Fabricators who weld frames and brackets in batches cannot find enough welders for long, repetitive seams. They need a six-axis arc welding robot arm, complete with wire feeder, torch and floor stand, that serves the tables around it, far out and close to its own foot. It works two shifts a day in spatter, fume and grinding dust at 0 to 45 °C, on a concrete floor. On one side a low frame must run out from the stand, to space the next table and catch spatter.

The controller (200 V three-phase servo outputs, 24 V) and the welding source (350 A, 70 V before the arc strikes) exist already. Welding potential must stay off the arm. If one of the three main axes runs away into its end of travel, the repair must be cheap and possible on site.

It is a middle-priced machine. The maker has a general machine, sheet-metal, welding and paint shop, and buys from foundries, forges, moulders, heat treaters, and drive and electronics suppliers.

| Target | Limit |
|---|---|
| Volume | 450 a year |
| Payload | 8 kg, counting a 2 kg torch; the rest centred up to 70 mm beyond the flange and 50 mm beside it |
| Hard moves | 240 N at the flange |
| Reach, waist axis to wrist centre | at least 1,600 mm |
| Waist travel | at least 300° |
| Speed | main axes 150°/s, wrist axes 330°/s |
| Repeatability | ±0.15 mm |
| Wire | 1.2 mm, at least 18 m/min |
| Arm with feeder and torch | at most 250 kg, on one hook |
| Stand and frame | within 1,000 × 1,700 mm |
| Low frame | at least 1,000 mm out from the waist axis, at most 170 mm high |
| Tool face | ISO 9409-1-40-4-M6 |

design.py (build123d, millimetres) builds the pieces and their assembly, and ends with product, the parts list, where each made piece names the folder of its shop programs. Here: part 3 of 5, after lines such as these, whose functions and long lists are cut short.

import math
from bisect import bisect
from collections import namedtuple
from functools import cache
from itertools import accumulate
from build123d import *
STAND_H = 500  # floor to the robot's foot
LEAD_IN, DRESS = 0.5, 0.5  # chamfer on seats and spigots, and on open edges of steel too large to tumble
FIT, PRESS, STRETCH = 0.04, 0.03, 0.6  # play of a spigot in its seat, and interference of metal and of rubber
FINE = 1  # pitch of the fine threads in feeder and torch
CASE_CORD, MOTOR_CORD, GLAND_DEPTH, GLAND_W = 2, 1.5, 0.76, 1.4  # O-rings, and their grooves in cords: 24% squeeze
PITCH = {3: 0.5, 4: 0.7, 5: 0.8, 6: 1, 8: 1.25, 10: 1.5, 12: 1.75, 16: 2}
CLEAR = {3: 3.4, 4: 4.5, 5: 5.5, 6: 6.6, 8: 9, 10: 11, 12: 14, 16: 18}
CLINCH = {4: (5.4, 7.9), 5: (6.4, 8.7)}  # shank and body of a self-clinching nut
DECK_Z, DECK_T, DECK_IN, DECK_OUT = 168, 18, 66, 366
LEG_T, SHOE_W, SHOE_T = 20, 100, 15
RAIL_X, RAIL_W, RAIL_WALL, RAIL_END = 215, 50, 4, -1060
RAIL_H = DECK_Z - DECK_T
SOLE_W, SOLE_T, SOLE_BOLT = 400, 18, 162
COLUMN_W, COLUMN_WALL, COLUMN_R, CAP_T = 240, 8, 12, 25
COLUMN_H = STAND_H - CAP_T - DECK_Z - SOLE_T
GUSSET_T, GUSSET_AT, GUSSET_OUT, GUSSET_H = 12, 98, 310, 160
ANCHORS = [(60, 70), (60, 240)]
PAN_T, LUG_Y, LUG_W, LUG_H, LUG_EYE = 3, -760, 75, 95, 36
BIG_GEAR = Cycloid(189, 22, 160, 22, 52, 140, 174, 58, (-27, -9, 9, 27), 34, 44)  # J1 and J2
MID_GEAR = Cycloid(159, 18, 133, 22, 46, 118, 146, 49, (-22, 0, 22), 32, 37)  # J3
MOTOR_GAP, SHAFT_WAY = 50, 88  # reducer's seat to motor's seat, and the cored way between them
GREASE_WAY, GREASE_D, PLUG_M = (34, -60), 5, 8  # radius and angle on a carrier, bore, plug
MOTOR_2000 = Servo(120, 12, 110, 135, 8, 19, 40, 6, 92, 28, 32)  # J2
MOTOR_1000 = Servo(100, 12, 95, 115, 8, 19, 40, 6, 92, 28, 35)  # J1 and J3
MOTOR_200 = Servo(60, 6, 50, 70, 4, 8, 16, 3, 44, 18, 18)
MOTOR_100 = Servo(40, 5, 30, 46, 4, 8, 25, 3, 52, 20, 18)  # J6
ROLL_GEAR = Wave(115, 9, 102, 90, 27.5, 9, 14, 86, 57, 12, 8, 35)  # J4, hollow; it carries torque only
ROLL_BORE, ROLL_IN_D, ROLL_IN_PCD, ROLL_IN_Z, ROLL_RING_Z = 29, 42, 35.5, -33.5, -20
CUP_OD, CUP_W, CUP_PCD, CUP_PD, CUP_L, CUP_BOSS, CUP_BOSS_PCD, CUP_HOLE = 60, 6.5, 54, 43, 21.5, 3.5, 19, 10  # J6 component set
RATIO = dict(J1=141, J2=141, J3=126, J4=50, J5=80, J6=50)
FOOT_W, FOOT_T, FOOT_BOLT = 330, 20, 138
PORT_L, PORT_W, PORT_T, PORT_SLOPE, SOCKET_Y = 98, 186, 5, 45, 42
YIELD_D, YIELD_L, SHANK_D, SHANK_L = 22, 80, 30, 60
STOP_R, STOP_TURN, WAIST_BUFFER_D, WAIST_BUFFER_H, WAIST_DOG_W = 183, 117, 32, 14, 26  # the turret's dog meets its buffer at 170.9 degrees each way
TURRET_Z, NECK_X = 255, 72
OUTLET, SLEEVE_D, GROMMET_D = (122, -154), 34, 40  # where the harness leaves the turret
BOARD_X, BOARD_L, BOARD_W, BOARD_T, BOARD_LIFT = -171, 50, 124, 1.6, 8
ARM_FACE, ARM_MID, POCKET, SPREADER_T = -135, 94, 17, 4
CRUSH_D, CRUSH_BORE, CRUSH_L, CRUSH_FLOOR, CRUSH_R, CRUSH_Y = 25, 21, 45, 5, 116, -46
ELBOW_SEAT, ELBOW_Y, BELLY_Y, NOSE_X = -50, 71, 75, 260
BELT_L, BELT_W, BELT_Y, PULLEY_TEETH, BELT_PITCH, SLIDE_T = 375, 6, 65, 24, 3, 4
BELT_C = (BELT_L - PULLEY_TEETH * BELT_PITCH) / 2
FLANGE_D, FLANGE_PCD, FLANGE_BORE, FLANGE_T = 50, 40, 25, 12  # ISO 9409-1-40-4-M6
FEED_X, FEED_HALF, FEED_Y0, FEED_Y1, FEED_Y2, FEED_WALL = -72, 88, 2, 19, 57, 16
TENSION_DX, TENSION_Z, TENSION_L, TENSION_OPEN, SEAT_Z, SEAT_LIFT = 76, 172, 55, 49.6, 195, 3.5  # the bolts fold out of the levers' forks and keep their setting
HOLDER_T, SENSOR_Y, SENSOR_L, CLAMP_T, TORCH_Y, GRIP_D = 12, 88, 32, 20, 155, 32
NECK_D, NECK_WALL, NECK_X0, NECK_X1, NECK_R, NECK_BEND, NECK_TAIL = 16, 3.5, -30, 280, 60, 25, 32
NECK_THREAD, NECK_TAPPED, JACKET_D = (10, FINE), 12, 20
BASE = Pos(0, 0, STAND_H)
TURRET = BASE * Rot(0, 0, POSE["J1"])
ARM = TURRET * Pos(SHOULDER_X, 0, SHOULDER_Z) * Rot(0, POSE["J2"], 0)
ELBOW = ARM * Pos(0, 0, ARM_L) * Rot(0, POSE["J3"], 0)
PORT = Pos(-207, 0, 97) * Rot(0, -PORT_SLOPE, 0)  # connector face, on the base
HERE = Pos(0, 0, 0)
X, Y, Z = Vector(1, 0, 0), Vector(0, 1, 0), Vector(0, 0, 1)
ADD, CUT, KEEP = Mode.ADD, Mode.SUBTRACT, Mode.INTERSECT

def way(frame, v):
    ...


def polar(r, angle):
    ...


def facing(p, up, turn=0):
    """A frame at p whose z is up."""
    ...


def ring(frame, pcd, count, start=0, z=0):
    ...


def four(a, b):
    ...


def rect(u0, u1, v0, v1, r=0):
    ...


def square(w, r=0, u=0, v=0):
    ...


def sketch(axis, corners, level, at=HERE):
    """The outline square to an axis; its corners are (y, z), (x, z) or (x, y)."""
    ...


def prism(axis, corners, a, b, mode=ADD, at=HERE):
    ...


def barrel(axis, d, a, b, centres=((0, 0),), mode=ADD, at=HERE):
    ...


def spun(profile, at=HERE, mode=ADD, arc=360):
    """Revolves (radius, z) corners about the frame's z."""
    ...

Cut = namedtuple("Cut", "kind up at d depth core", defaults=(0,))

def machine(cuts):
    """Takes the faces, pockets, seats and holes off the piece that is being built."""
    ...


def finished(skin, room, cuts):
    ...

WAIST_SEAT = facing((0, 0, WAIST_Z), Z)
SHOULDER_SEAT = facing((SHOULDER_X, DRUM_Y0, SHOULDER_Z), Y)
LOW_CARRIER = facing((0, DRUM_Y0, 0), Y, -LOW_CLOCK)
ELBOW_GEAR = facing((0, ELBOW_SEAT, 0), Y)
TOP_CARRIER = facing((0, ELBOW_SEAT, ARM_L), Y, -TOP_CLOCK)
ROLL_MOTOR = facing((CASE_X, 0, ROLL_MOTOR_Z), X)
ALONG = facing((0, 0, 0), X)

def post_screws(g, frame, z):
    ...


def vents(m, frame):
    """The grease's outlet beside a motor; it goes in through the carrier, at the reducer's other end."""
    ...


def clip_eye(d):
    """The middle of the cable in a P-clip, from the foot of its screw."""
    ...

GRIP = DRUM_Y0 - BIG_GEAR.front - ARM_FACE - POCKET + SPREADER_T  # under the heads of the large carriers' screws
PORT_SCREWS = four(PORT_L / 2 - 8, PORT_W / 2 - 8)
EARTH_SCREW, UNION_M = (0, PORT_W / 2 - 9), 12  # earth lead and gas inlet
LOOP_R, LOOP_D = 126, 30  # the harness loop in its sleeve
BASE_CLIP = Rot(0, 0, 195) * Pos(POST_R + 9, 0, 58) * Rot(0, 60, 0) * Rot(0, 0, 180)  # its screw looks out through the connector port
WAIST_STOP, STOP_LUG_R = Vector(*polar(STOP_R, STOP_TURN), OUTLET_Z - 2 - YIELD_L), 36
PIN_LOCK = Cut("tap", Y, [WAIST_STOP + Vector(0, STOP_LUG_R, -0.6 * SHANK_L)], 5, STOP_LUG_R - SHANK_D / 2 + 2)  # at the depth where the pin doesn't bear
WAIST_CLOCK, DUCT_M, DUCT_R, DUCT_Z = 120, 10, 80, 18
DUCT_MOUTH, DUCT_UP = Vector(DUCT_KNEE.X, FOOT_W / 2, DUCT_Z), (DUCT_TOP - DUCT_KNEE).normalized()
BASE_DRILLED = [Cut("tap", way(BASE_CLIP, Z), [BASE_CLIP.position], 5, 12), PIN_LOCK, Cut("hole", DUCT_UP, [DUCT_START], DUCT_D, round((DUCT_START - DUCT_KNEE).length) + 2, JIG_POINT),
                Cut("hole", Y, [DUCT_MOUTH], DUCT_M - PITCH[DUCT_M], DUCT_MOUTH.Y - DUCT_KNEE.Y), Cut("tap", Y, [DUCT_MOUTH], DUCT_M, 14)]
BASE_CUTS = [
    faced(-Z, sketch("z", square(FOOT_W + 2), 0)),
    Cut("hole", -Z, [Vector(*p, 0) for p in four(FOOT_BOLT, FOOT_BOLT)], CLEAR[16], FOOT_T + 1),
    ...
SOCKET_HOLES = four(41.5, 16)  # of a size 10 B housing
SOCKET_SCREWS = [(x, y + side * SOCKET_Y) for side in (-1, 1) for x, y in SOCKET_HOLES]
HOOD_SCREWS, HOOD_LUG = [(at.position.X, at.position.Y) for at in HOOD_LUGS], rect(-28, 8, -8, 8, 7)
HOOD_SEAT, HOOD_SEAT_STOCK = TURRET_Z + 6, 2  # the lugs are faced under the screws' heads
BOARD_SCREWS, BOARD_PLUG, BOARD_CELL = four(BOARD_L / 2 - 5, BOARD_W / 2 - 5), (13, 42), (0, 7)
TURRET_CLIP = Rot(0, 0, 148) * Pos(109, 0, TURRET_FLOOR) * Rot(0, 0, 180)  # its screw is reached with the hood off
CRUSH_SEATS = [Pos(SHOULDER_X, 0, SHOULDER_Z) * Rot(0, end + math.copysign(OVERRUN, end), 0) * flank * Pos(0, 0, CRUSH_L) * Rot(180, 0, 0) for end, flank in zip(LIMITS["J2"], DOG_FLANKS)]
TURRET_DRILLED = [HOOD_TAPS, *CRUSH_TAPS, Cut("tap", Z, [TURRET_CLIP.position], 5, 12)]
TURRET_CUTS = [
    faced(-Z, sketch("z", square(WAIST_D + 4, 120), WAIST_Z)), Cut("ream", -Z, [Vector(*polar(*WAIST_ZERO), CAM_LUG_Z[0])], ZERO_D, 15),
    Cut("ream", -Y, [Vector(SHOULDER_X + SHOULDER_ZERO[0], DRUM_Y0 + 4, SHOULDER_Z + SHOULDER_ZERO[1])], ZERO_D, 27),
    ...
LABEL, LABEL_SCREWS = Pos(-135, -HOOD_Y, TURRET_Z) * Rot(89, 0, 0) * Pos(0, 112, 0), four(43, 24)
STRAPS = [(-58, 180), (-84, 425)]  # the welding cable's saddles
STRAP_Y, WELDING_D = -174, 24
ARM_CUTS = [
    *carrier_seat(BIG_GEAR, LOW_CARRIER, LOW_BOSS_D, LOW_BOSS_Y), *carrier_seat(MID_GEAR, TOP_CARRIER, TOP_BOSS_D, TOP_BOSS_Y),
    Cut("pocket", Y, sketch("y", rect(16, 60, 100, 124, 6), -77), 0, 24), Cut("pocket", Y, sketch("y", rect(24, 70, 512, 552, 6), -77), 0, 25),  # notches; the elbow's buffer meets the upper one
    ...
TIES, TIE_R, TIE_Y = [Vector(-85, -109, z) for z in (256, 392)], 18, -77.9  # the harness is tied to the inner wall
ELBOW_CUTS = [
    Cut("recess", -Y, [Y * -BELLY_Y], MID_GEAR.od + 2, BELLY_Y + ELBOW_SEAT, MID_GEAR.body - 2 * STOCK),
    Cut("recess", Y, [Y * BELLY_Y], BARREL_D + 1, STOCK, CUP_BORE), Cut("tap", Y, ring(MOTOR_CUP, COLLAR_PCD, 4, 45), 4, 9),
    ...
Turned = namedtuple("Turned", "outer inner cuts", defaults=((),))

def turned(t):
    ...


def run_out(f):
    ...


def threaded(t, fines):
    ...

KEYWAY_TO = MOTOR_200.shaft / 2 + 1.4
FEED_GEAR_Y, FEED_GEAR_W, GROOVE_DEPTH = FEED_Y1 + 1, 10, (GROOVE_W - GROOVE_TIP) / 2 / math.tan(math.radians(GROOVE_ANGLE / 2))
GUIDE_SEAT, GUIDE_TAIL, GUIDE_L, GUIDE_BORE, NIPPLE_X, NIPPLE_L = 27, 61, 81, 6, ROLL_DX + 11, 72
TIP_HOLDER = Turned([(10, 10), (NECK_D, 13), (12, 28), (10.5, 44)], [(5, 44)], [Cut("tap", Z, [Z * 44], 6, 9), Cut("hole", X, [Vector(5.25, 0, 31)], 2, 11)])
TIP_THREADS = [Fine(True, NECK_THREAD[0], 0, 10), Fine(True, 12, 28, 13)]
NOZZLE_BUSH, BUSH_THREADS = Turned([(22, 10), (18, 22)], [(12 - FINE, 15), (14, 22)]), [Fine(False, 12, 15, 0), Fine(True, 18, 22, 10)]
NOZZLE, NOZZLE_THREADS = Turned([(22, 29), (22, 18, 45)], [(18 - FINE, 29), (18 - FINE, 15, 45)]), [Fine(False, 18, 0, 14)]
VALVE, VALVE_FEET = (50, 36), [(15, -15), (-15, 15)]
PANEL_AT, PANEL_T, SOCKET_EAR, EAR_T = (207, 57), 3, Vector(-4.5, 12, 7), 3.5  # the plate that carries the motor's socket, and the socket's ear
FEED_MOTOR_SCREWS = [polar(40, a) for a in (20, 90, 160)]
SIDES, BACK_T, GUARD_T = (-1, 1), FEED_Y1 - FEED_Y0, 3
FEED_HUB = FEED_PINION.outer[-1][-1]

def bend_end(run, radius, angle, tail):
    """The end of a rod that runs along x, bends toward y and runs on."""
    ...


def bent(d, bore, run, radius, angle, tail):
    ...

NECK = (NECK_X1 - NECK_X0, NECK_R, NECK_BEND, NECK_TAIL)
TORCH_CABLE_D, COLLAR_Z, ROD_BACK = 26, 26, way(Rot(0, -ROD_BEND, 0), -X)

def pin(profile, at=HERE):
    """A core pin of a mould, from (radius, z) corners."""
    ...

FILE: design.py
def sleeve_skin(length, hump):
    """A red grip on the torch cable's end, with a hump where the sensor's lead comes out."""
    with BuildPart() as grip:
        extrude(sketch("y", [(0, hump), (36, hump + 8, 8), (36, hump + 40, 8), (0, hump + 90)], 0), 13, both=True, taper=3)
        fillet([e for f in grip.faces().filter_by(Axis.Y) for e in f.edges()], 4)
        spun([(0, 0), (19.5, 0, 1.5), (23, 40, 60), (23, length - 12), (24.5, length - 10), (24.5, length, 2), (0, length)], Rot(0, 0, 180))
    return grip.part


def sleeve_pins(length, socket_d, socket_l):
    r, bore = (socket_d - STRETCH) / 2, TORCH_CABLE_D / 2 + 0.5
    return [pin([(18.5, -30), (17.5, 0), (r, 0), (r - 0.15, socket_l)]), pin([(bore, socket_l), (bore + 2, length), (22, length), (23, length + 30)])]


FEED_SLEEVE_L, FEED_HUMP, FEED_SOCKET = 185, 50, (24, 15)
TORCH_SLEEVE_L, TORCH_HUMP, TORCH_SOCKET = 115, 5, (GRIP_D, 15)
SLEEVE_SCREWS = [facing((11 * s, 19 * s, FEED_SLEEVE_L - 22), Y * s) for s in SIDES]


def feeder_sleeve_skin():
    with BuildPart() as sleeve:
        add(sleeve_skin(FEED_SLEEVE_L, FEED_HUMP))
        add([pin([(0.8, -5), (0.9, 0), (2.5, 0), (2.7, 4)], at) for at in SLEEVE_SCREWS], mode=CUT)
    return sleeve.part


def make_feeder_sleeve():
    return finished(feeder_sleeve_skin(), sleeve_pins(FEED_SLEEVE_L, *FEED_SOCKET), [])


def make_torch_sleeve():
    return finished(sleeve_skin(TORCH_SLEEVE_L, TORCH_HUMP), sleeve_pins(TORCH_SLEEVE_L, *TORCH_SOCKET), [])


# ---------------------------------------------------------------- torch and holder
HOLDER_SHAPE = [(-34, -34, 33), (22, -34, 30), (46, -27, 30), (SENSOR_Y + 27, -27, 26), (SENSOR_Y + 27, 27, 26), (46, 27, 30), (22, 34, 30), (-34, 34, 33)]
SENSOR = facing((HOLDER_T, SENSOR_Y, 0), X)
SENSOR_PCD, CLAMP_X = 36, HOLDER_T + SENSOR_L
HOLDER_CUTS = [Cut("seat", -X, [X * -4], FLANGE_D, 4), Cut("hole", -X, ring(ALONG, FLANGE_PCD, 4, 45), CLEAR[6], HOLDER_T + 0.5), Cut("ream", -X, [Y * FLANGE_PCD / 2], 6, 7),
               Cut("hole", -X, ring(SENSOR, SENSOR_PCD, 4, 45, -HOLDER_T - 4), CLEAR[5], HOLDER_T + 4.5), Cut("recess", X, ring(ALONG, FLANGE_PCD, 4, 45, HOLDER_T), 11, 6)]
CLAMP_SHAPE = [(SENSOR_Y - 26, -26, 20), (TORCH_Y + 38, -26, 4), (TORCH_Y + 38, 26, 4), (SENSOR_Y - 26, 26, 20)]
PINCH, TORCH_KEY = (CLAMP_X + CLAMP_T / 2, TORCH_Y + 26), 20.5
CLAMP_CUTS = [Cut("seat", X, [Vector(CLAMP_X + CLAMP_T, TORCH_Y, 0)], GRIP_D, CLAMP_T + 0.5), Cut("hole", X, ring(SENSOR, SENSOR_PCD, 4, 45, SENSOR_L + CLAMP_T), CLEAR[5], CLAMP_T + 0.5),
              *[Cut("pocket", X * s, sketch("x", rect(TORCH_Y + 8, TORCH_Y + 44, -2.5, 2.5, 2.4), PINCH[0] + s * CLAMP_T / 2), 0, CLAMP_T / 2 + 0.5) for s in SIDES],
              Cut("hole", Z, [Vector(*PINCH, 26)], CLEAR[6], 24), Cut("tap", -Z, [Vector(*PINCH, -26)], 6, 25.5), Cut("ream", X, [Vector(CLAMP_X + CLAMP_T, TORCH_Y - TORCH_KEY, 0)], 4, 6)]


def make_torch_holder():
    with BuildPart() as holder:
        prism("x", HOLDER_SHAPE, -4, HOLDER_T)
        machine(HOLDER_CUTS)
    return holder.part


def make_torch_clamp():
    with BuildPart() as clamp:
        prism("x", CLAMP_SHAPE, CLAMP_X, CLAMP_X + CLAMP_T)
        machine(CLAMP_CUTS)
    return clamp.part


# Neck and insulator are pinned together and changed as one: their collar and its dowel bring the wire back to the taught point
GRIP_X0, GRIP_L, GRIP_COLLAR, NECK_PIN_X = -5, 110, 50, CLAMP_X + CLAMP_T + 7
GRIP_SEAT = CLAMP_X + CLAMP_T - GRIP_X0
TORCH_GRIP = Turned([(GRIP_D, GRIP_SEAT), (GRIP_COLLAR, GRIP_SEAT + 13), (GRIP_D, GRIP_L)], [(NECK_D + 0.05, GRIP_L)], [
    Cut("ream", -Z, [Vector(-TORCH_KEY, 0, GRIP_SEAT)], 4, 7), *[Cut("ream", Y * s, [Vector(0, s * GRIP_COLLAR / 2, NECK_PIN_X - GRIP_X0)], 4, 19) for s in SIDES]])
NECK_HOLES = [Cut("ream", Z * s, [Vector(NECK_PIN_X - NECK_X0, 0, s * NECK_D / 2)], 4, 5) for s in SIDES]
# The torch cable's coupling is screwed on until the neck's end presses on its floor, which carries the current, and a nut locks it
COUPLING_D, COUPLING_TAIL, COUPLING_FLOOR, COUPLING_L, COUPLING_RELIEF, COUPLING_FLATS = 25, 20, 25, 41, 3.5, 22
NECK_BORE, NECK_THREADED, LOCK_NUT_T = NECK_D - 2 * NECK_WALL, 24, 6
COUPLING = Turned([(NECK_D, COUPLING_TAIL), (COUPLING_D, COUPLING_L)], [(GUIDE_BORE, COUPLING_L)], [
    Cut("recess", Z, [Z * COUPLING_L], NECK_D, COUPLING_L - COUPLING_FLOOR), Cut("recess", Z, [Z * COUPLING_FLOOR], NECK_BORE + 2 * MOTOR_CORD, GLAND_DEPTH * MOTOR_CORD)])
SPANNER_FLATS = [Cut("pocket", Z, sketch("z", rect(COUPLING_FLATS / 2, COUPLING_D, -14, 14, 5.5), COUPLING_L, Rot(0, 0, turn)), 0, 12) for turn in (0, 180)]


def make_torch_insulator():
    return turned(TORCH_GRIP)


def make_torch_coupling():
    with BuildPart() as coupling:
        add(turned(COUPLING))
        barrel("z", NECK_D + 0.4, COUPLING_FLOOR, COUPLING_FLOOR + COUPLING_RELIEF, mode=CUT)  # the tap runs out here
        machine(SPANNER_FLATS)
    return coupling.part

def make_torch_neck():
    with BuildPart() as neck:
        add(bent(NECK_D, NECK_BORE, *NECK))
        barrel("x", NECK_THREAD[0], -NECK_TAPPED, 0, mode=CUT, at=bend_end(*NECK))
        machine(NECK_HOLES)
    return neck.part


def make_neck_jacket():
    return bent(JACKET_D, NECK_D - STRETCH, NECK_X1 - GRIP_X0 - GRIP_L, *NECK[1:])


def make_tip_holder():
    return threaded(TIP_HOLDER, TIP_THREADS)


def make_nozzle_bush():
    return threaded(NOZZLE_BUSH, BUSH_THREADS)


def make_gas_nozzle():
    return threaded(NOZZLE, NOZZLE_THREADS)


# ---------------------------------------------------------------- pedestal
def plate(corners, t, d=0, holes=()):
    with BuildPart() as flat:
        prism("z", corners, 0, t)
        if holes:
            barrel("z", d, 0, t, holes, CUT)
    return flat.part


def box_tube(w, h, wall, r, length):
    with BuildPart() as tube:
        prism("z", rect(-w / 2, w / 2, -h / 2, h / 2, r), 0, length)
        prism("z", rect(wall - w / 2, w / 2 - wall, wall - h / 2, h / 2 - wall, r - wall), 0, length, CUT)
    return tube.part


def dressed(blank, bore=False):
    """A plate or tube with the outer edges of both ends chamfered, and with them those of a tube's bore."""
    with BuildPart() as piece:
        add(blank)
        chamfer([e for f in piece.faces().filter_by(Axis.Z) for e in (f if bore else f.outer_wire()).edges()], DRESS)
    return piece.part


DECK_W, RAIL_R, RAIL_L, TIE_L = DECK_OUT - DECK_IN, 6, DECK_OUT - RAIL_END, 2 * RAIL_X + RAIL_W + 40


def rail_blank(length):
    return box_tube(RAIL_W, RAIL_H, RAIL_WALL, RAIL_R, length)


def make_floor_rail():
    return dressed(rail_blank(RAIL_L), bore=True)


def make_floor_tie():
    return dressed(rail_blank(TIE_L), bore=True)


def pan_blank():
    return plate(rect(RAIL_W / 2 - RAIL_X, RAIL_X - RAIL_W / 2, RAIL_END, DECK_OUT), PAN_T)


def make_floor_pan():
    with BuildPart() as pan:
        add(pan_blank())
        chamfer(pan.edges().filter_by(Axis.X), DRESS)  # the long sides are welded to the rails
    return pan.part


def make_lug_foot():
    return plate(rect(0, LUG_W, 0, LUG_W), GUSSET_T)


def make_lifting_lug():
    return plate([(0, 0), (LUG_W, 0), (LUG_W, LUG_H - 35), (LUG_W - 22, LUG_H), (12, LUG_H), (0, LUG_H - 15)], GUSSET_T, LUG_EYE, [(LUG_W / 2, LUG_H - 35)])


def make_shoe():
    return plate(rect(0, SHOE_W, 0, DECK_W), SHOE_T, CLEAR[12], ANCHORS)


def make_leg():
    return plate(rect(0, DECK_W, 0, RAIL_H - SHOE_T), LEG_T)


def deck_blank():
    return plate(rect(DECK_IN, DECK_OUT, DECK_IN, DECK_OUT, 2), DECK_T, 16, [(SOLE_BOLT, SOLE_BOLT)])


def make_deck_plate():
    return dressed(deck_blank())


def sole_blank():
    return plate(square(SOLE_W, 20), SOLE_T, CLEAR[16], [*four(SOLE_BOLT, SOLE_BOLT), (0, 0)])  # the middle hole vents the column


def make_sole_plate():
    return dressed(sole_blank())


def make_column():
    return box_tube(COLUMN_W, COLUMN_W, COLUMN_WALL, COLUMN_R, COLUMN_H)


def make_gusset():
    a, b = COLUMN_W / 2, SOLE_W / 2 + 1
    return plate([(a, SOLE_T), (b, SOLE_T), (b, 0), (GUSSET_OUT, 0), (GUSSET_OUT, 8), (a + 14, GUSSET_H), (a, GUSSET_H)], GUSSET_T)


def make_cap_plate():
    return plate(square(FOOT_W, 16), CAP_T, 16, four(FOOT_BOLT, FOOT_BOLT))


def make_battery_board():  # keeps the six encoders counting while the controller is off
    with BuildPart() as board:
        add(plate(four(BOARD_L / 2, BOARD_W / 2), BOARD_T, 3.2, BOARD_SCREWS))
        barrel("z", 3.8, 0, BOARD_T, [(0, -11.9), (0, -43.7)], CUT, Pos(*BOARD_CELL))  # fixings of a Bulgin BX0036 holder for a C cell
    return board.part


# ---------------------------------------------------------------- bought parts
HEAD = {3: (5.5, 2.5), 4: (7, 3), 5: (8.5, 4), 6: (10, 5), 8: (13, 6), 10: (16, 8), 16: (24, 14)}


def hexagon(across):
    return [polar(across / math.sqrt(3), 60 * k) for k in range(6)]


@cache
def bush(bore, d, length):
    with BuildPart() as part:
        spun(rect(bore / 2, d / 2, 0, length))
    return part.part


@cache
def cap_screw(m, length):
    r = HEAD[m][0] / 2
    with BuildPart() as screw:
        spun([(0, -length), (m / 2 - 0.4, -length), (m / 2, 0.4 - length), (m / 2, 0), (r, 0), (r, 0.9 * m), (r - 0.1 * m, m), (0, m)])
        prism("z", hexagon(HEAD[m][1]), 0.45 * m, m, CUT)
    return screw.part


@cache
def pan_screw(m, length):
    with BuildPart() as screw:
        spun([(0, -length), (0.3 * m, -length), (m / 2, 0.4 * m - length), (m / 2, 0), (0.95 * m, 0), (0.95 * m, 0.8 * m, 0.45 * m), (0, 0.8 * m)])
        for turn in (0, 90):
            prism("z", rect(-0.4 * m, 0.4 * m, -0.1 * m, 0.1 * m), 0.35 * m, m, CUT, Rot(0, 0, turn))
    return screw.part


@cache
def set_screw(m, length):
    with BuildPart() as screw:
        barrel("z", m, -length, 0)
        prism("z", hexagon(m / 2), -0.4 * m, 0, CUT)
    return screw.part


def shoulder_screw(length):  # ISO 7379, 10 mm on M8
    with BuildPart() as screw:
        for across, a, b in ((8, -13, 0), (10 - FIT, 0, length), (16, length, length + 7)):
            barrel("z", across, a, b)
        prism("z", hexagon(5), length + 3, length + 7, CUT)
    return screw.part


def make_swing_bolt():  # DIN 444
    with BuildPart() as bolt:
        barrel("y", 12, -3, 3)
        barrel("z", 5, 4, TENSION_L)
        barrel("y", 5 + FIT, -3, 3, mode=CUT)
    return bolt.part


def make_conduit_boot():
    with BuildPart() as boot:
        spun([(12 - STRETCH / 2, 0), (14, 0), (14, 56), (6.5, 76), (4.5, 76), (12 - STRETCH / 2, 55)])
    return boot.part


@cache
def nut(m, across, high):
    with BuildPart() as part:
        prism("z", hexagon(across), 0, high)
        barrel("z", m, 0, high, mode=CUT)
    return part.part


def o_ring(bore, cord):
    with BuildPart() as seal:
        Torus((bore + cord) / 2, cord / 2)
    return seal.part


def gas_fitting(m, tail, across, d, high):
    with BuildPart() as part:
        barrel("z", m, -tail, 0)
        prism("z", hexagon(across), 0, 4)
        barrel("z", d, 4, high)
        barrel("z", m / 2, -tail, high, mode=CUT)
    return part.part


def make_grease_nipple():
    with BuildPart() as nipple:
        barrel("z", 6, -5.5, 0)
        prism("z", hexagon(9), 0, 12.5, at=Rot(0, 0, 30))
        spun([(0, 4), (3, 4), (2.5, 6), (2.5, 7.3), (3.25, 8.3), (3.25, 9.4), (1.6, 12), (0, 12)], facing((0, 0, 8), X))
        barrel("z", 2.5, -5.5, 8, mode=CUT)
    return nipple.part


def terminal_neck(width, bend):
    """Where a terminal's barrel leaves its palm."""
    return Pos(width / 2, 0, 0) * Rot(0, -bend, 0)


def ring_terminal(hole, width, t, d, bore, length, tube, bend=0):
    end, neck = length - width, terminal_neck(width, bend)
    with BuildPart() as terminal:
        prism("z", [(width / 2, width / 2), (-width / 2, width / 2, width / 2), (-width / 2, -width / 2, width / 2), (width / 2, -width / 2)], 0, t)
        loft([sketch("x", rect(-width / 2, width / 2, 0, t, 0.2 * t), width / 2), sketch("x", rect(-d / 2, d / 2, 0, d, d / 2 - 0.1), end - tube, neck)])
        barrel("x", d, end - tube, end, [(0, d / 2)], at=neck)
        barrel("x", bore, end - tube, end, [(0, d / 2)], CUT, neck)
        barrel("z", 1.6, d / 2, d, [(end - tube + 1.3, 0)], CUT, neck)
        barrel("z", hole, 0, t, mode=CUT)
    return terminal.part


def bearing_race(d, pitch, width):
    side = math.copysign(0.25, d - pitch)
    r, tip, h = pitch / 2 + side, pitch / 2 + max(side, 0), 0.27 * width
    with BuildPart() as part:
        spun([(d / 2, 0), (r, 0), *dict.fromkeys([(r, width / 2 - h), (tip, width / 2 - h), (tip + h, width / 2), (tip, width / 2 + h), (r, width / 2 + h)]), (r, width), (d / 2, width)])
        chamfer([e for e in part.edges().filter_by(GeomType.CIRCLE) if math.isclose(e.radius, d / 2)], width / 20)
    return part.part


def make_liner_nipple():
    r = GUIDE_BORE / 2 - 0.05
    with BuildPart() as nipple:
        spun([(1.4, 0), (2, 0), (r, 6), (r, NIPPLE_L), (1, NIPPLE_L), (1, 2)])
    return nipple.part


def make_cable_tie():
    with BuildPart() as tie:
        for r, top, mode in ((TIE_R + 0.6, 1.2, ADD), (TIE_R - 0.6, 0, CUT)):
            y = TIE_Y - TIES[0].Y + top
            prism("z", [(-r, y), (-r, -r, r), (r, -r, r), (r, y)], -2.4, 2.4, mode)
    return tie.part


def make_anchor():
    with BuildPart() as anchor:
        barrel("z", 12, -SHOE_T, 30)
        barrel("z", 24, 0, 2.5)
        prism("z", hexagon(18), 2.5, 13)
    return anchor.part


def octagon(across, corner):
    a, b = across / 2, across / 2 - corner
    return [(a, b), (b, a), (-b, a), (-a, b), (-a, -b), (-b, -a), (b, -a), (a, -b)]


LARGE_PLUG, SMALL_PLUG, ENCODER_PLUG, PLUG_NOSE = (14, 26, 24), (9, 15, 14), (8, 8, 13), 6  # thick, wide, long


def keyed_nose(size, at=HERE, mode=ADD):
    """A plug's nose, or its room in the socket; one corner is cut off as a key."""
    a, b = size[0] / 2 - 1.2, size[1] / 2 - 1.2
    prism("z", [(a, b - 2), (a - 2, b), (-a, b), (-a, -b), (a, -b)], 0, PLUG_NOSE, mode, at)


@cache
def lead_plug(size):
    a, b, length = size
    with BuildPart() as plug:
        prism("z", rect(-a / 2, a / 2, -b / 2, b / 2, 1), -length, 0)
        keyed_nose(size)
    return plug.part


def lead_socket(size, at=HERE):
    a, b, length = size
    prism("z", rect(-a / 2, a / 2, -b / 2, b / 2, 1), 0, length, at=at)
    keyed_nose(size, at, CUT)


def make_lead_socket():
    with BuildPart() as socket:
        lead_socket(SMALL_PLUG)
        prism("x", rect(6.4, SOCKET_EAR.Y + 4, 2, 12), SOCKET_EAR.X, SOCKET_EAR.X + EAR_T)
        barrel("x", CLEAR[3], SOCKET_EAR.X, 0, [(SOCKET_EAR.Y, SOCKET_EAR.Z)], CUT)
    return socket.part


def power_plug(m):
    return LARGE_PLUG if m.shaft == MOTOR_1000.shaft else SMALL_PLUG


def sockets(m):
    """Where a motor's power-and-brake lead and its encoder lead plug in, from behind."""
    thick, _, length = power_plug(m)
    return Vector(-(m.side + thick) / 2, 0, -m.flange - 2 - length), Vector(-0.42 * m.side - 2, m.side / 5, -m.stator - m.brake - 0.5 * m.encoder)


@cache
def servo_stator(m):
    s, plug, r, spigot = m.side, sockets(m)[0], (m.pilot - FIT) / 2, 6 if m.shaft == MOTOR_1000.shaft else 3
    with BuildPart() as stator:
        prism("z", square(s, s / 9), -m.flange, 0)
        prism("z", octagon(s - 2, 0.28 * s), -m.stator, -m.flange)
        spun([(0, 0), (r, 0), (r, spigot - LEAD_IN), (r - LEAD_IN, spigot), (0, spigot)])
        prism("z", rect(plug.X, 2 - s / 2, -s / 10, s / 10), plug.Z, -m.flange - 2)
        lead_socket(power_plug(m), Pos(plug))
        barrel("z", CLEAR[m.screw], -m.flange, 0, [polar(m.pcd / 2, a) for a in (45, 135, 225, 315)], CUT)
        barrel("z", 0.5 * s + 1, 8 - m.stator, -m.flange - 2, mode=CUT)
        barrel("z", m.shaft + 0.06, -m.stator, spigot, mode=CUT)
    return stator.part


def keyed_shaft(d, key, a, b, key_l):
    barrel("z", d, a, b)
    prism("z", rect(0, d / 2 + 0.4 * key, -key / 2, key / 2), b - key_l, b - 1)


@cache
def servo_rotor(m):
    with BuildPart() as rotor:
        keyed_shaft(m.shaft, m.key, -m.stator - m.brake - 6, m.shaft_l, 1.15 * m.shaft)
        barrel("z", 0.5 * m.side, 8.2 - m.stator, -m.flange - 2.2)  # magnets
        barrel("z", 0.6 * m.side, -m.stator - 6, -m.stator - 3)  # brake disc
        barrel("z", 0.4 * m.side, -m.stator - m.brake - 7, -m.stator - m.brake - 6)  # code disc
        if m.shaft == MOTOR_1000.shaft:
            barrel("z", 5, m.shaft_l - 14, m.shaft_l, mode=CUT)
    return rotor.part


@cache
def servo_brake(m):
    with BuildPart() as brake:
        prism("z", octagon(m.side - 3, 0.28 * m.side), -m.stator - m.brake, -m.stator)
        barrel("z", 0.6 * m.side + 2, -m.stator - 6.3, -m.stator - 2.7, mode=CUT)
        barrel("z", m.shaft + 4, -m.stator - m.brake, -m.stator, mode=CUT)
    return brake.part


@cache
def servo_encoder(m):
    top, r, plug = -m.stator - m.brake, 0.38 * m.side, sockets(m)[1]
    with BuildPart() as encoder:
        spun([(0, top - m.encoder), (r - 1, top - m.encoder, m.side / 16), (r, top), (0, top)])
        prism("z", rect(plug.X - 4, -r / 2, plug.Y - 4, plug.Y + 4, 1), plug.Z, top)
        keyed_nose(ENCODER_PLUG, Pos(plug), CUT)
        barrel("z", 2 * r - 8, top - m.encoder + 5, top, mode=CUT)
    return encoder.part


def race(g):
    return g.body / 2 - 5


@cache
def cycloid_case(g):
    r, low, pins = (g.body - FIT) / 2, 4 - g.front, g.carrier / 2 - 1
    with BuildPart() as case:
        spun([(race(g), low), (r, low), (r, -g.flange), (g.od / 2, -g.flange), (g.od / 2, 0), (r, 0), (r, g.back - 1), (r - 1, g.back), (race(g), g.back),
              (race(g), -3), (pins, -3), (pins, -25), (race(g), -25)])
        spun(rect(g.body / 2 - GLAND_DEPTH * CASE_CORD, g.body, (g.back - GLAND_W * CASE_CORD) / 2, (g.back + GLAND_W * CASE_CORD) / 2), mode=CUT)
        barrel("z", CLEAR[8 if g is BIG_GEAR else 6], -g.flange, 0, [(p.X, p.Y) for p in ring(HERE, g.pcd, 12, 15)], CUT)
    return case.part


def post(g, grown):
    wide = g.posts * math.sin(math.radians(g.spread[-1])) - 8 + grown
    return [(g.inner - 9 - grown, -6 - grown, 3), (g.posts - 2 + grown, -wide, 4), (g.posts - 2 + grown, wide, 4), (g.inner - 9 - grown, 6 + grown, 3)]


def cranks(g):
    return [polar(g.crank, a) for a in (60, 180, 300)]


@cache
def cycloid_carrier(g):
    with BuildPart() as carrier:
        barrel("z", g.carrier - FIT, -g.front, -35)
        for a, b in ((-35, -25), (-3, 8)):
            barrel("z", g.carrier - 8, a, b)
        for turn in (0, 120, 240):
            prism("z", post(g, 0), -25, -3, at=Rot(0, 0, turn))
        barrel("z", 16, -34, 8, cranks(g), CUT)
        barrel("z", 34, -25, 8, mode=CUT)
        barrel("z", GREASE_D, -g.front, -25, [polar(*GREASE_WAY)], CUT)
        barrel("z", 8, -g.front, 15 - g.front, [(p.X, p.Y) for p in post_screws(g, HERE, 0)], CUT)
        barrel("z", 10, -g.front, 17 - g.front, [polar(g.inner, a) for a in (0, 120, 240)], CUT)
    return carrier.part


@cache
def cycloid_disc(g):
    with BuildPart() as disc:
        barrel("z", g.carrier - 4, 0, 10)
        for turn in (0, 120, 240):
            prism("z", post(g, 2), 0, 10, CUT, Rot(0, 0, turn))
        barrel("z", 24, 0, 10, cranks(g), CUT)
        barrel("z", 34, 0, 10, mode=CUT)
    return disc.part


@cache
def cycloid_crank(g):  # with its planet gear
    with BuildPart() as crank:
        barrel("z", 16, -34, 11)
        barrel("z", 24, -25, -3)
        barrel("z", 2 * g.crank - 31, 11, 19)
    return crank.part


@cache
def cycloid_input():
    m = MOTOR_1000
    with BuildPart() as gear:
        spun([(2.75, 5), (14, 5), (15, 6), (15, 21), (17, 23), (17, 42), (m.shaft / 2, 42), (m.shaft / 2, MOTOR_GAP - m.shaft_l), (2.75, MOTOR_GAP - m.shaft_l)])
        prism("z", rect(0, m.shaft / 2 + 2.8, -m.key / 2, m.key / 2), MOTOR_GAP - m.shaft_l, 42, CUT)
    return gear.part


@cache
def wave_housing(g):
    with BuildPart() as case:
        barrel("z", g.body - FIT, -g.below, g.above)
        chamfer(case.edges().filter_by(GeomType.CIRCLE), 0.8)
        barrel("z", g.od, 0, g.flange)
        barrel("z", CLEAR[4 if g is ROLL_GEAR else 3], 0, g.flange, [(p.X, p.Y) for p in ring(HERE, g.pcd, 12)], CUT)
        barrel("z", 0.07 * g.body, -g.below, 2 - g.below, [(p.X, p.Y) for p in ring(HERE, 0.86 * g.body, 6, 30)], CUT)  # sunk screws of its cover
        if g is ROLL_GEAR:
            spun(rect(g.body / 2 - GLAND_DEPTH * CASE_CORD, g.body, ROLL_RING_Z - GLAND_W * CASE_CORD / 2, ROLL_RING_Z + GLAND_W * CASE_CORD / 2), mode=CUT)
        barrel("z", g.out_d + 0.9, 2, g.above, mode=CUT)  # the output turns here, behind a lip seal
        barrel("z", g.shaft + 0.9, -g.below, 2, mode=CUT)
    return case.part


@cache
def wave_output(g):
    with BuildPart() as output:
        barrel("z", g.out_d - FIT, 2.3, g.out_z)
        chamfer(output.edges().filter_by(GeomType.CIRCLE), LEAD_IN)
        barrel("z", g.shaft + 0.9, 2, g.out_z, mode=CUT)
        barrel("z", g.shaft + 5, g.out_z - 3, g.out_z, mode=CUT)
        barrel("z", 4, g.out_z - g.tapped, g.out_z, [(p.X, p.Y) for p in ring(HERE, g.out_pcd, g.out_n)], CUT)
    return output.part


@cache
def wave_input(g):
    with BuildPart() as shaft:
        if g is ROLL_GEAR:
            barrel("z", g.shaft, ROLL_IN_Z, g.out_z - 4)
            barrel("z", ROLL_IN_D - FIT, ROLL_IN_Z, -g.below - 0.4)
            barrel("z", 3, ROLL_IN_Z, ROLL_IN_Z + 4.5, [(p.X, p.Y) for p in ring(HERE, ROLL_IN_PCD, 6)], CUT)
            barrel("z", ROLL_BORE, ROLL_IN_Z, g.out_z - 4, mode=CUT)
        else:
            barrel("z", g.shaft, -18, 14)
            prism("z", rect(0, g.shaft / 2 + 1.2, -1.5, 1.5), -17, -9)
    return shaft.part


def make_circular_spline():
    with BuildPart() as spline:
        add(bush(CUP_PD + 0.3, CUP_OD - FIT, CUP_W))
        chamfer(spline.edges().filter_by(GeomType.CIRCLE), LEAD_IN)
        barrel("z", 3.5, 0, CUP_W, [(p.X, p.Y) for p in ring(HERE, CUP_PCD, 12)], CUT)
    return spline.part


def make_flexspline():
    r, end = CUP_PD / 2, CUP_W + CUP_L
    with BuildPart() as cup:
        spun([(r, 0), (r, end - 0.5, 2), (14, end - 0.5), (14, end), (CUP_HOLE / 2, end), (CUP_HOLE / 2, end - CUP_BOSS), (14, end - CUP_BOSS), (14, end - 1.1), (r - 0.6, end - 1.1, 1.4), (r - 0.6, 0)])
        barrel("z", CLEAR[5], 0, end, [(p.X, p.Y) for p in ring(HERE, CUP_BOSS_PCD, 6)], CUT)
    return cup.part


GENERATOR_SCREW = -2


def make_wave_generator():
    with BuildPart() as plug:
        barrel("z", CUP_PD - 1.6, 0.3, CUP_W)
        barrel("z", 19, -4.5, 1)
        barrel("z", MOTOR_100.shaft, -5, CUP_W, mode=CUT)
        barrel("x", 3, -10, 0, [(0, GENERATOR_SCREW)], CUT)
        prism("z", rect(0, KEYWAY_TO, -1.5, 1.5), -5, CUP_W, CUT)
    return plug.part


PULLEY_R = PULLEY_TEETH * BELT_PITCH / (2 * math.pi) - 0.38


def make_pulley():
    with BuildPart() as pulley:
        barrel("z", 2 * PULLEY_R, -3.5, 3.5)
        barrel("z", 1.9, -3.5, 3.5, [polar(PULLEY_R - 0.35, 360 * k / PULLEY_TEETH) for k in range(PULLEY_TEETH)], CUT)
        for a, b in ((-4.5, -3.5), (3.5, 4.5)):
            barrel("z", 26, a, b)
        barrel("z", MOTOR_200.shaft, -5, 5, mode=CUT)
        barrel("x", 3, -12, 0, mode=CUT)
        prism("z", rect(0, KEYWAY_TO, -1.5, 1.5), -5, 5, CUT)
    return pulley.part


def make_belt():
    with BuildPart() as belt:
        for r, mode in ((PULLEY_R + 1.2, ADD), (PULLEY_R, CUT)):
            prism("z", rect(-BELT_C - r, r, -r, r, r), -BELT_W / 2, BELT_W / 2, mode)
    return belt.part


def make_socket():
    with BuildPart() as socket:
        prism("z", rect(-46.5, 46.5, -21.5, 21.5, 3), 0, 4)
        prism("z", rect(-36.5, 36.5, -21.5, 21.5, 4), 4, 28)
        prism("z", rect(-28.5, 28.5, -16, 16, 2), -14, 36)
        barrel("z", CLEAR[4], 0, 4, SOCKET_HOLES, CUT)
    return socket.part


def make_plug():
    with BuildPart() as plug:
        prism("y", [(-36.5, 28), (36.5, 28), (36.5, 82, 10), (-36.5, 82, 5)], -21.5, 21.5)
        fillet([e for f in plug.faces().filter_by(Axis.Y) for e in f.edges()], 3)
        prism("x", [(y, z + 58) for y, z in hexagon(34)], -48, -34)
        barrel("x", 32, -68, -48, [(0, 58)])
        for side in SIDES:  # the latch's two levers on their pivots
            prism("y", [(-9, 48, 6), (9, 48, 6), (45, 30, 3), (45, 21, 3), (10, 27, 6), (6, 11, 4), (-9, 11, 4)], side * 22, side * 24)
            barrel("y", 8, side * 20, side * 26, [(0, 40)])
        barrel("y", 5, -23, 23, [(40, 26)])
        prism("z", rect(-28.5, 28.5, -16, 16, 2), 28, 36, CUT)
    return plug.part


def fitting(bore, d, collar, high, deep):
    """A grommet or plug: a shank in the wall under z = 0, and a collar on it."""
    with BuildPart() as part:
        spun([(bore / 2, -deep), (d / 2, -deep), (d / 2, 0), (collar / 2, 0), (collar / 2, 0.4 * high), ((d + 2) / 2, high), (bore / 2, high)])
    return part.part


@cache
def p_clip(d):
    eye = clip_eye(d)
    with BuildPart() as clip:
        barrel("y", d + 4, -9, 9, [(eye.X, eye.Z)])
        prism("z", rect(eye.X, 6, -9, 9, 2), 0, 2)
        barrel("y", d, -9, 9, [(eye.X, eye.Z + 0.1)], CUT)
        barrel("z", CLEAR[5], 0, 2, mode=CUT)
    return clip.part


def make_feed_motor():
    with BuildPart() as motor:
        spun([(4.05, 3), (18 - FIT, 3), (18 - FIT, 0), (48, 0), (48, -24), (56, -26), (56, -54, 5), (22, -56), (22, -68, 2), (0, -68), (0, -30), (4.05, -30)])
        barrel("z", 5, -10, 0, FEED_MOTOR_SCREWS, CUT)
        barrel("z", 40.4, -20.1, -11.9, mode=CUT)
    return motor.part


def make_feed_shaft():
    with BuildPart() as shaft:
        keyed_shaft(MOTOR_200.shaft, MOTOR_200.key, -29, FEED_GEAR_Y + FEED_HUB - FEED_Y0, 17)
        barrel("z", 40, -20, -12)
    return shaft.part


def make_gas_valve():
    with BuildPart() as valve:
        prism("z", square(40, 4), 0, 3)
        prism("z", square(22, 2), 3, 26)
        barrel("z", 22, 26, 58)
        for port in "yx":  # in and out
            barrel(port, 12, 11, 24, [(0, 14)])
        barrel("z", CLEAR[4], 0, 3, VALVE_FEET, CUT)
    return valve.part


def make_shock_sensor():
    with BuildPart() as sensor:
        spun([(0, 0), (26, 0), (26, 14), (23, 16), (26, 19), (23, 22), (26, 24), (26, SENSOR_L), (0, SENSOR_L)])
        for a, b in ((0, 11), (SENSOR_L - 11, SENSOR_L)):
            barrel("z", 5, a, b, [(p.X, p.Y) for p in ring(HERE, SENSOR_PCD, 4, 45)], CUT)
    return sensor.part


def make_contact_tip():
    with BuildPart() as tip:
        spun([(0.7, -7), (3, -7), (3, 0), (4, 0), (4, 16), (2.5, 22), (0.7, 22)])
    return tip.part


@cache
def clinch_nut(m):
    shank, body = CLINCH[m]
    with BuildPart() as part:
        spun([(m / 2, -0.9), (shank / 2, -0.9), (shank / 2, 0), (body / 2, 0), (body / 2, 2), (m / 2, 2)])
    return part.part


# ---------------------------------------------------------------- where each copy goes, in the order of assembly
PIECES, PLACES, BODIES, JOINS = {}, {}, {}, []
IVORY, DARK, GREY, OLIVE, RED = "#d9d5ca paint", "#2c2c2e paint", "#77736b paint", "#6b5f48 paint", "#9c1f26 rubber"
S235, A356, AL, BRASS, LAMINATE = "mild steel S235", "aluminium A356", "aluminium 6061-T6", "brass C360", "phenolic laminate"


def put(name, entry, body, places):
    """Enters copies of a piece on a body, and gives their names."""
    PIECES.setdefault(name, entry)
    known = PLACES.setdefault(name, [])
    copies = [f"{name}-{len(known) + k + 1}" for k in range(len(places))]
    known += places
    BODIES.setdefault(body, []).extend(copies)
    return copies


def tapped(m, a, b, points, male=False, pitch=None):
    return [{"male": male, "d": m, "pitch": pitch or PITCH[m], "from": [*tuple(p)[:2], a], "to": [*tuple(p)[:2], b]} for p in points]


def hub_thread(z):
    return [{"male": False, "d": 3, "pitch": PITCH[3], "from": [-9.5, 0, z], "to": [-MOTOR_200.shaft / 2, 0, z]}]


def fine(threads):
    return [t for f in threads for t in tapped(f.d, f.start, run_out(f), [(0, 0)], f.male, FINE)]


def made(name, material, finish, body, *places, cuts=(), threads=()):
    threads = [*threads, *({"male": False, "d": c.d, "pitch": PITCH[c.d], "from": p, "to": p - c.up * c.depth} for c in cuts if c.kind == "tap" for p in c.at)]
    return put(name, {"folder": name.lower().replace(" ", "_"), "material": material, "finish": finish, **({"threads": threads} if threads else {})}, body, places)


def bought(name, sold_as, material, finish, grams, body, *places, **more):
    return put(name, {"bought": sold_as, "material": material, "finish": finish, "grams": grams, **more}, body, places)


def standard(name, size, body, *places):
    return put(name, {"bought": size}, body, places)


def screws(size, body, frame, points, up=Z):
    return standard(f"Screw {size}", f"ISO4762 {size}", body, *[frame * facing(p, up) for p in points])


def set_screws(size, body, *places):
    return standard(f"Set screw {size}", f"ISO4026 {size}", body, *places)


def tapping_screws(size, body, *places):
    return standard(f"Tapping screw {size}", f"TAPPING {size}", body, *places)


def shaft_screw(m, length, body, frame, z):
    """The set screw of a hub on a wrist or feed motor's shaft, opposite the key."""
    return step(set_screws(f"M{m}x{length}", body, frame * facing((-MOTOR_200.shaft / 2 - length, 0, z), -X)), frame, -X, 12)


def grease_plugs(body, places):
    return step(standard("Grease plug", f"ISO4026 M{PLUG_M}x8", body, *places), places[0], Z)


def harness_grommet(body, at):
    return bought("Harness grommet", f"rubber grommet {SLEEVE_D} x {GROMMET_D}", "rubber", "black rubber", 8, body, at)


def level(points, z):
    return [Vector(*p, z) for p in points]


def step(copies, frame, side, travel=60):
    return {"put": copies, "from": way(frame, side), "travel": travel}


def singly(copies, frame, side, lift):
    """A step for each screw: it comes in toward the frame's axis, and then goes home along it."""
    along = way(frame, side)
    for copy in copies:
        name, _, number = copy.rpartition("-")
        out = PLACES[name][int(number) - 1].position - frame.position
        yield {"put": [copy], "path": [along * lift, (out - along * out.dot(along)).normalized() * 150]}


def group(name, *steps):
    return {"group": name, "steps": list(steps)}


def join(kind, these, those):
    JOINS.extend([a, b, kind] for a, b in zip(these, those * len(these)))


SERVOS = {MOTOR_2000: ("2 kW", 6.4, 7800), MOTOR_1000: ("1 kW", 3.2, 5400), MOTOR_200: ("200 W", 0.64, 1200), MOTOR_100: ("100 W", 0.32, 650)}  # rated N m, grams


def servo(m, frame, body, rotor):
    """Stator, rotor, brake and encoder of one motor."""
    size, torque, grams = SERVOS[m]
    unit = f"AC servo motor 200 V {size}, {torque} N m, flange {m.side}, shaft {m.shaft} x {m.shaft_l}, with 24 V brake, absolute encoder and keyed plugs"
    end = {"threads": tapped(5, m.shaft_l, m.shaft_l - 14, [(0, 0)])} if m.shaft == MOTOR_1000.shaft else {}
    return [*bought(f"Motor {size} stator", unit, "steel", "black paint", round(0.58 * grams), body, frame),
            *bought(f"Motor {size} rotor", unit, "steel", "bright steel", round(0.22 * grams), rotor, frame, **end),
            *bought(f"Motor {size} brake", unit, "steel", "black paint", round(0.16 * grams), body, frame),
            *bought(f"Motor {size} encoder", unit, "aluminium", "aluminium" if m is MOTOR_1000 else "black paint", round(0.04 * grams), body, frame)]


def motor_plugs(m, frame, body, path=(Z * -140,)):
    name = f"Motor {SERVOS[m][0]}"
    return [{"put": bought(f"{name} {kind} plug", PIECES[f"{name} stator"]["bought"], "PA6", "black plastic", grams, body, frame * Pos(p)), "path": [way(frame, move) for move in path]}
            for kind, grams, p in zip(("power", "encoder"), (20 if power_plug(m) is LARGE_PLUG else 4, 2), sockets(m))]


def lead_connector(body, at):
    """The socket at the end of the feed motor's own lead, screwed down, and the harness's plug."""
    unit = "keyed connector with latch, 6 poles, 250 V 10 A"
    return [step(bought("Lead socket", unit, "PA6", "white plastic", 4, body, at), at, X, 100), step(screws("M3x6", body, at, [SOCKET_EAR + X * EAR_T], X), at, X, 100),
            {"put": bought("Lead plug", unit, "PA6", "white plastic", 4, body, at), "path": [way(at, Z * -10), way(at, X * 100)]}]


def motor_screws(m, length, body, frame, travel=200):
    return step(screws(f"M{m.screw}x{length}", body, frame, ring(HERE, m.pcd, 4, 45, -m.flange), -Z), frame, -Z, travel)


def seal_ring(bore, cord, body, at):
    return standard(f"O-ring {bore}x{cord}", f"ORING {bore}x{cord}", body, at)


def main_drive(name, g, m, seat, carrier_at, held, driven, motor_turn):
    """A cycloidal reducer and its motor; an O-ring on each keeps the grease in, and the carrier's face is laid in flange sealant."""
    size, rated, grams, ratio, screw = (80, 784, 9300, RATIO["J2"], "M8x35") if g is BIG_GEAR else (42, 412, 6300, RATIO["J3"], "M6x30")
    unit, motor_at = f"two-stage cycloidal reducer {size}, {ratio} to 1, {rated} N m, with main bearings", seat * Pos(0, 0, MOTOR_GAP) * Rot(0, 0, motor_turn) * Rot(180, 0, 0)
    part = lambda what, share, body, *places, material="bearing steel", finish="bright steel", **more: bought(f"Reducer {size} {what}", unit, material, finish, round(share * grams), body, *places, **more)
    holes = tapped(8, -g.front, 15 - g.front, post_screws(g, HERE, 0)) + tapped(10, -g.front, 17 - g.front, ring(HERE, 2 * g.inner, 3))
    planets = part("crankshaft", 0.03, driven, *[carrier_at * Pos(*p) for p in cranks(g)])
    reducer = [*part("case", 0.32, held, seat, finish=DARK), *part("carrier", 0.33, driven, carrier_at, threads=holes), *planets,
               *part("disc", 0.07, driven, *[carrier_at * Pos(0, 0, z) for z in (-24.5, -13.5)]),
               *part("main bearing", 0.04, held, *[seat * Pos(0, 0, z) for z in (-34.9, -3)]),
               *part("lip seal", 0.004, held, seat * Pos(0, 0, 4 - g.front), material="rubber NBR", finish="black rubber")]
    motor = servo(m, motor_at, held, f"{name} rotor")
    pinion = part("input gear", 0.02, f"{name} rotor", seat * Rot(0, 0, motor_turn))
    case_ring = seal_ring(g.body - 3, CASE_CORD, held, seat * Pos(0, 0, g.back / 2))
    fit_reducer = [group(f"{name} reducer", {"put": reducer}, step(case_ring, seat, Z)), step([f"@{name} reducer"], seat, -Z, 120),
                   step(screws(screw, held, seat, ring(HERE, g.pcd, 12, 15, -g.flange), -Z), seat, -Z)]
    fit_motor = [group(f"{name} motor", {"put": motor}, step(pinion, seat, -Z), step(screws("M5x16", f"{name} rotor", seat, [Z * 5], -Z), seat, -Z)),
                 step(seal_ring(m.pilot, MOTOR_CORD, held, motor_at * Pos(0, 0, GLAND_DEPTH * MOTOR_CORD / 2)), seat, Z, 200), step([f"@{name} motor"], seat, Z, 300), motor_screws(m, 25, held, motor_at), *motor_plugs(m, motor_at, held)]
    return fit_reducer, fit_motor, motor, [pinion[0], planets[0]], motor_at


def carrier_screws(g, frame, body, length):
    z = -g.front - (GRIP if g is BIG_GEAR else ELBOW_SEAT - g.front - ARM_FACE - POCKET + SPREADER_T)
    return step(screws(f"M8x{length}", body, frame, post_screws(g, HERE, z), -Z) + screws(f"M10x{length + 5}", body, frame, ring(HERE, 2 * g.inner, 3, 0, z), -Z), frame, -Z, 160)


def spreaders(name, frame):
    return step(made(name, "steel C45", "zinc steel", "upper arm", *[ARM * frame * Pos(0, 0, ARM_FACE + POCKET - SPREADER_T - frame.position.Y) * Rot(0, 0, a) for a in (0, 120, 240)]), ARM, -Y)


def wave_unit(name, g, unit, grams, frame, input_at, output_at, held, driven, **shaft):
    return [*bought(f"{name} reducer housing", unit, "alloy steel", "grey steel", grams[0], held, frame),
            *bought(f"{name} reducer output", unit, "bearing steel", "bright steel", grams[1], driven, output_at, threads=tapped(4, g.out_z, g.out_z - g.tapped, ring(HERE, g.out_pcd, g.out_n))),
            *bought(f"{name} reducer input", unit, "alloy steel", "bright steel", grams[2], f"{name.lower()} input", input_at, **shaft)]


def saddles(body, places, name="Cable saddle", d=WELDING_D, path=(Z * 200,)):
    """Clips for a cable, and their screws."""
    return [{"put": bought(name, f"P-clip {d} mm, band 18 wide, rubber-lined steel, M5", "steel", "grey steel", 0.75 * d, body, *places), "path": [way(places[0], move) for move in path]},
            step([screws("M5x10", body, at, [Z * 2])[0] for at in places], places[0], Z, 200)]


def buffer(name, size, finish, body, pin, at):
    """The urethane bush on a stop pin, which cushions a touch at low speed."""
    bore, d, high = size
    soft = bought(name, f"urethane stop bush {bore - STRETCH} x {d} x {high}", "TPU", finish, round(0.6 * high), body, at)
    join("press", soft, pin)
    return step(soft, at, Z)


# Screws are class 12.9. All screws, studs and set screws get medium threadlocker, and plugs and gas fittings thread sealant.
# Pedestal: MAG fillet welds, painted afterwards; the frame is turned over for what comes from below.
QUARTERS = [Rot(0, 0, 90 * k) for k in range(4)]
LEG_PLACES = [Rot(0, 0, turn) * Pos(DECK_OUT - LEG_T, y, 0) for turn, y in ((0, DECK_IN), (180, -DECK_OUT), (180, DECK_IN), (0, -DECK_OUT))]
rails = made("Floor rail", S235, GREY, "base", *[Pos(s * RAIL_X, DECK_OUT, RAIL_H / 2) * Rot(90, 0, 0) for s in (1, -1)])
tie = made("Floor tie", S235, GREY, "base", facing((-TIE_L / 2, RAIL_END - RAIL_W / 2, RAIL_H / 2), X))
pan = made("Floor pan", S235, "#5a5046 paint", "base", Pos(0, 0, RAIL_R))
LUGS = [Pos(s * (RAIL_X + RAIL_W / 2), LUG_Y, 0) for s in (1, -1)]
lug_feet = made("Lug foot", S235, GREY, "base", *[at * Pos(x, GUSSET_T - LUG_W, 0) for at, x in zip(LUGS, (0, -LUG_W))])
lugs = made("Lifting lug", S235, GREY, "base", *[at * Rot(0, 0, turn) * facing((0, GUSSET_T / 2, GUSSET_T), -Y) for at, turn in zip(LUGS, (0, 180))])
decks = made("Deck plate", S235, GREY, "base", *[q * Pos(0, 0, RAIL_H) for q in QUARTERS], threads=tapped(16, DECK_T, 0, [(SOLE_BOLT, SOLE_BOLT)]))
legs = made("Leg", S235, GREY, "base", *[at * facing((0, 0, SHOE_T), X) for at in LEG_PLACES])
shoes = made("Shoe", S235, GREY, "base", *LEG_PLACES)
sole = made("Sole plate", S235, GREY, "base", Pos(0, 0, DECK_Z))
column = made("Column", S235, "#b5b0a2 paint", "base", Pos(0, 0, DECK_Z + SOLE_T))

gussets = made("Gusset", S235, "#989386 paint", "base", *[q * facing((0, s * GUSSET_AT + GUSSET_T / 2, DECK_Z), -Y) for q in QUARTERS for s in SIDES])
cap = made("Cap plate", S235, GREY, "base", Pos(0, 0, STAND_H - CAP_T), threads=tapped(16, CAP_T, 0, four(FOOT_BOLT, FOOT_BOLT)))
anchors = bought("Floor anchor", "floor anchor M12 with nut and washer", "steel", "zinc steel", 70, "base", *[at * Pos(*p, SHOE_T) for at in LEG_PLACES for p in ANCHORS], hosted=True)
for these, those in ((rails, tie), (rails, pan), (lugs, rails), (lug_feet, lugs), (decks, rails + rails[::-1]), (legs, decks), (shoes, legs), (column, sole), (gussets, column),
                     (gussets, [decks[(k + 7) // 2 % 4] for k in range(8)]), (cap, column)):
    join("weld", these, those)
ORDER = [{"put": tie}, step(rails, HERE, Y), step(pan, HERE, Z, 200), step(lugs, HERE, Z, 200), step(lug_feet, HERE, -Z),
         step(decks, HERE, Z), step(legs, HERE, -Z), step(shoes, HERE, -Z), step(sole, HERE, Z),
         step(screws("M16x35", "base", HERE, level(four(SOLE_BOLT, SOLE_BOLT), DECK_Z + SOLE_T)), HERE, Z), step(column, HERE, Z), step(gussets, HERE, Z, 320), step(cap, HERE, Z), step(anchors, HERE, Z)]

# J1: the reducer's case and the motor ride on the turret, and its carrier stands on the base.
base = made("Base", "cast iron", DARK, "base", BASE, cuts=[*BASE_CUTS, *BASE_DRILLED])
turret = made("Turret", "cast iron", DARK, "turret", TURRET, cuts=[*TURRET_CUTS, *TURRET_DRILLED])
waist_reducer, waist_steps, waist_motor, waist_pair, WAIST_MOTOR = main_drive("waist", BIG_GEAR, MOTOR_1000, TURRET * WAIST_SEAT, BASE * WAIST_SEAT * Rot(0, 0, WAIST_CLOCK), "turret", "base", 0)
waist_pin = made("Waist stop pin", "structural steel S355", "blackened steel", "base", BASE * Pos(WAIST_STOP - Z * SHANK_L))
CONNECTORS = [BASE * PORT * Pos(0, s * SOCKET_Y, PORT_T) for s in SIDES]
UNION, EARTH = BASE * PORT * Pos(0, 0, PORT_T), BASE * PORT * facing((*EARTH_SCREW, PORT_T), Z, 180)
HEAVY_DUTY = {"Connector": "9 poles of 40 A, 12 of 10 A and earth, 400 V", "Signal": "42 poles and earth, 250 V 10 A"}  # the first is for the motors' power
port_sockets, port_plugs = ([bought(f"{name} {half}", f"heavy-duty connector size 10 B, {poles}, keyed, with latch", "aluminium", "#55534e paint", grams, "base", at)[0]
                             for (name, poles), at in zip(HEAVY_DUTY.items(), CONNECTORS)] for half, grams in (("socket", 180), ("plug", 270)))
ORDER += [group("base", {"put": base}, step(waist_pin, BASE, Z, 140), step(set_screws("M5x8", "base", BASE * facing(PIN_LOCK.at[0] + Y * ((SHANK_D - FIT) / 2 + 8 - STOP_LUG_R), Y)), BASE, Y),
                buffer("Waist buffer", (YIELD_D, WAIST_BUFFER_D, WAIST_BUFFER_H), "black rubber", "base", waist_pin, BASE * Pos(WAIST_STOP + Z * (YIELD_L - WAIST_BUFFER_H))),
                step(standard("Waist grease plug", f"ISO4026 M{DUCT_M}x10", "base", BASE * facing(DUCT_MOUTH, Y)), BASE, Y), *saddles("base", [BASE * BASE_CLIP], "Harness saddle", LOOP_D)),
          group("waist", {"put": turret}, *waist_reducer, *saddles("turret", [TURRET * TURRET_CLIP], "Harness saddle", LOOP_D, (Z * 4, X * 6 - Y * 32, Z * 12, X * 14, Z * 200)),
                step(["@base"], BASE, -Z, 120), carrier_screws(BIG_GEAR, BASE * WAIST_SEAT, "base", 50)),
          step(["@waist"], BASE, Z), *singly(screws("M16x45", "base", BASE, level(four(FOOT_BOLT, FOOT_BOLT), FOOT_T)), BASE, Z, 50),
          *waist_steps, grease_plugs("turret", [TURRET * Pos(p) for p in vents(MOTOR_1000, WAIST_SEAT)]),
          group("connector plate", {"put": made("Connector plate", S235, DARK, "base", BASE * PORT, threads=tapped(4, PORT_T, 0, SOCKET_SCREWS))},
                step(bought("Gas union", "bulkhead push-in union M12 x 1, 6 mm tube", "brass", "brass", 18, "base", UNION, threads=tapped(UNION_M, 0, -14, [(0, 0)], True, FINE)), PORT, Z),
                step(standard("Thin nut", "ISO4035 M12x1", "base", BASE * PORT * Pos(0, 0, -6)), PORT, -Z)),
          step(["@connector plate"], PORT, Z), step(screws("M5x12", "base", BASE * PORT, level(PORT_SCREWS, PORT_T)), PORT, Z),
          step(bought("Earth terminal", "bare ring terminal 16 mm2, M6", "copper", "bright steel", 5, "base", EARTH), PORT, Z), step(screws("M6x16", "base", EARTH, [Z * 2]), PORT, Z),
          step(port_sockets, PORT, Z),
          step(screws("M4x8", "base", BASE * PORT, level(SOCKET_SCREWS, PORT_T + 4)), PORT, Z),
          step(port_plugs, PORT, Z)]

# J2, and what lies under the hood.
shoulder_reducer, shoulder_steps, shoulder_motor, shoulder_pair, SHOULDER_MOTOR = main_drive("shoulder", BIG_GEAR, MOTOR_2000, TURRET * SHOULDER_SEAT, ARM * LOW_CARRIER, "turret", "upper arm", 0)
BOARD = TURRET * Pos(BOARD_X, 0, TURRET_Z + BOARD_LIFT)
hood = made("Motor hood", A356, DARK, "turret", TURRET)
label = made("Rating plate", "aluminium 5052-H32", "#4a4843 paint", "turret", TURRET * LABEL)
grommet = harness_grommet("turret", TURRET * Pos(*OUTLET, TURRET_Z))
join("press", grommet, turret)
arm = made("Upper arm", A356, IVORY, "upper arm", ARM, cuts=ARM_CUTS)
SADDLES = [ARM * facing((x, STRAP_Y, z), -Y, 7) for x, z in STRAPS]
ties = bought("Cable tie", "cable tie 4.8 wide, nylon, 220 N", "PA6", "white plastic", 1, "upper arm", *[ARM * Pos(p) for p in TIES], flexible=True)
join("tie", ties, arm)
ORDER += [*shoulder_reducer, *shoulder_steps, grease_plugs("turret", [TURRET * facing(p, Y) for p in vents(MOTOR_2000, SHOULDER_SEAT)]),
          step(bought("Board spacer", "spacer sleeve 3.2 x 6 x 8", "PA6", "white plastic", 0.2, "turret", *[BOARD * Pos(*p, -BOARD_LIFT) for p in BOARD_SCREWS]), TURRET, Z),
          step(made("Battery board", "FR4", "green plastic", "turret", BOARD), TURRET, Z), step(screws("M3x16", "turret", BOARD, level(BOARD_SCREWS, BOARD_T)), TURRET, Z),
          *[s for at in CRUSH_SEATS for s in (step(made("Crush cup", "aluminium 6063-T6", DARK, "turret", TURRET * at), TURRET * at, Z),
                                              step(screws("M6x16", "turret", TURRET * at, [Z * CRUSH_FLOOR]), TURRET * at, Z))],
          step(hood, TURRET, Z, 300), step(screws("M5x16", "turret", TURRET, level(HOOD_SCREWS, HOOD_SEAT)), TURRET, Z), step(grommet, TURRET, Z),
          step(label, TURRET, -Y), step(tapping_screws("2.2x4.5", "turret", *[TURRET * LABEL * Pos(*p, 1) for p in LABEL_SCREWS]), TURRET * LABEL, Z),
          step(arm, ARM, -Y, 120), spreaders("Shoulder screw plate", LOW_CARRIER), carrier_screws(BIG_GEAR, ARM * LOW_CARRIER, "upper arm", 50),
          *saddles("upper arm", SADDLES), {"put": ties, "in_place": "tied"}]

# J3 and J4: the elbow housing is built on a bench.
elbow = made("Elbow housing", A356, IVORY, "elbow", ELBOW, cuts=ELBOW_CUTS)
elbow_reducer, elbow_steps, elbow_motor, elbow_pair, ELBOW_MOTOR = main_drive("elbow", MID_GEAR, MOTOR_1000, ELBOW * ELBOW_GEAR, ARM * TOP_CARRIER, "elbow", "upper arm", 180)
roll_motor = servo(MOTOR_200, ELBOW * ROLL_MOTOR, "elbow", "roll rotor")
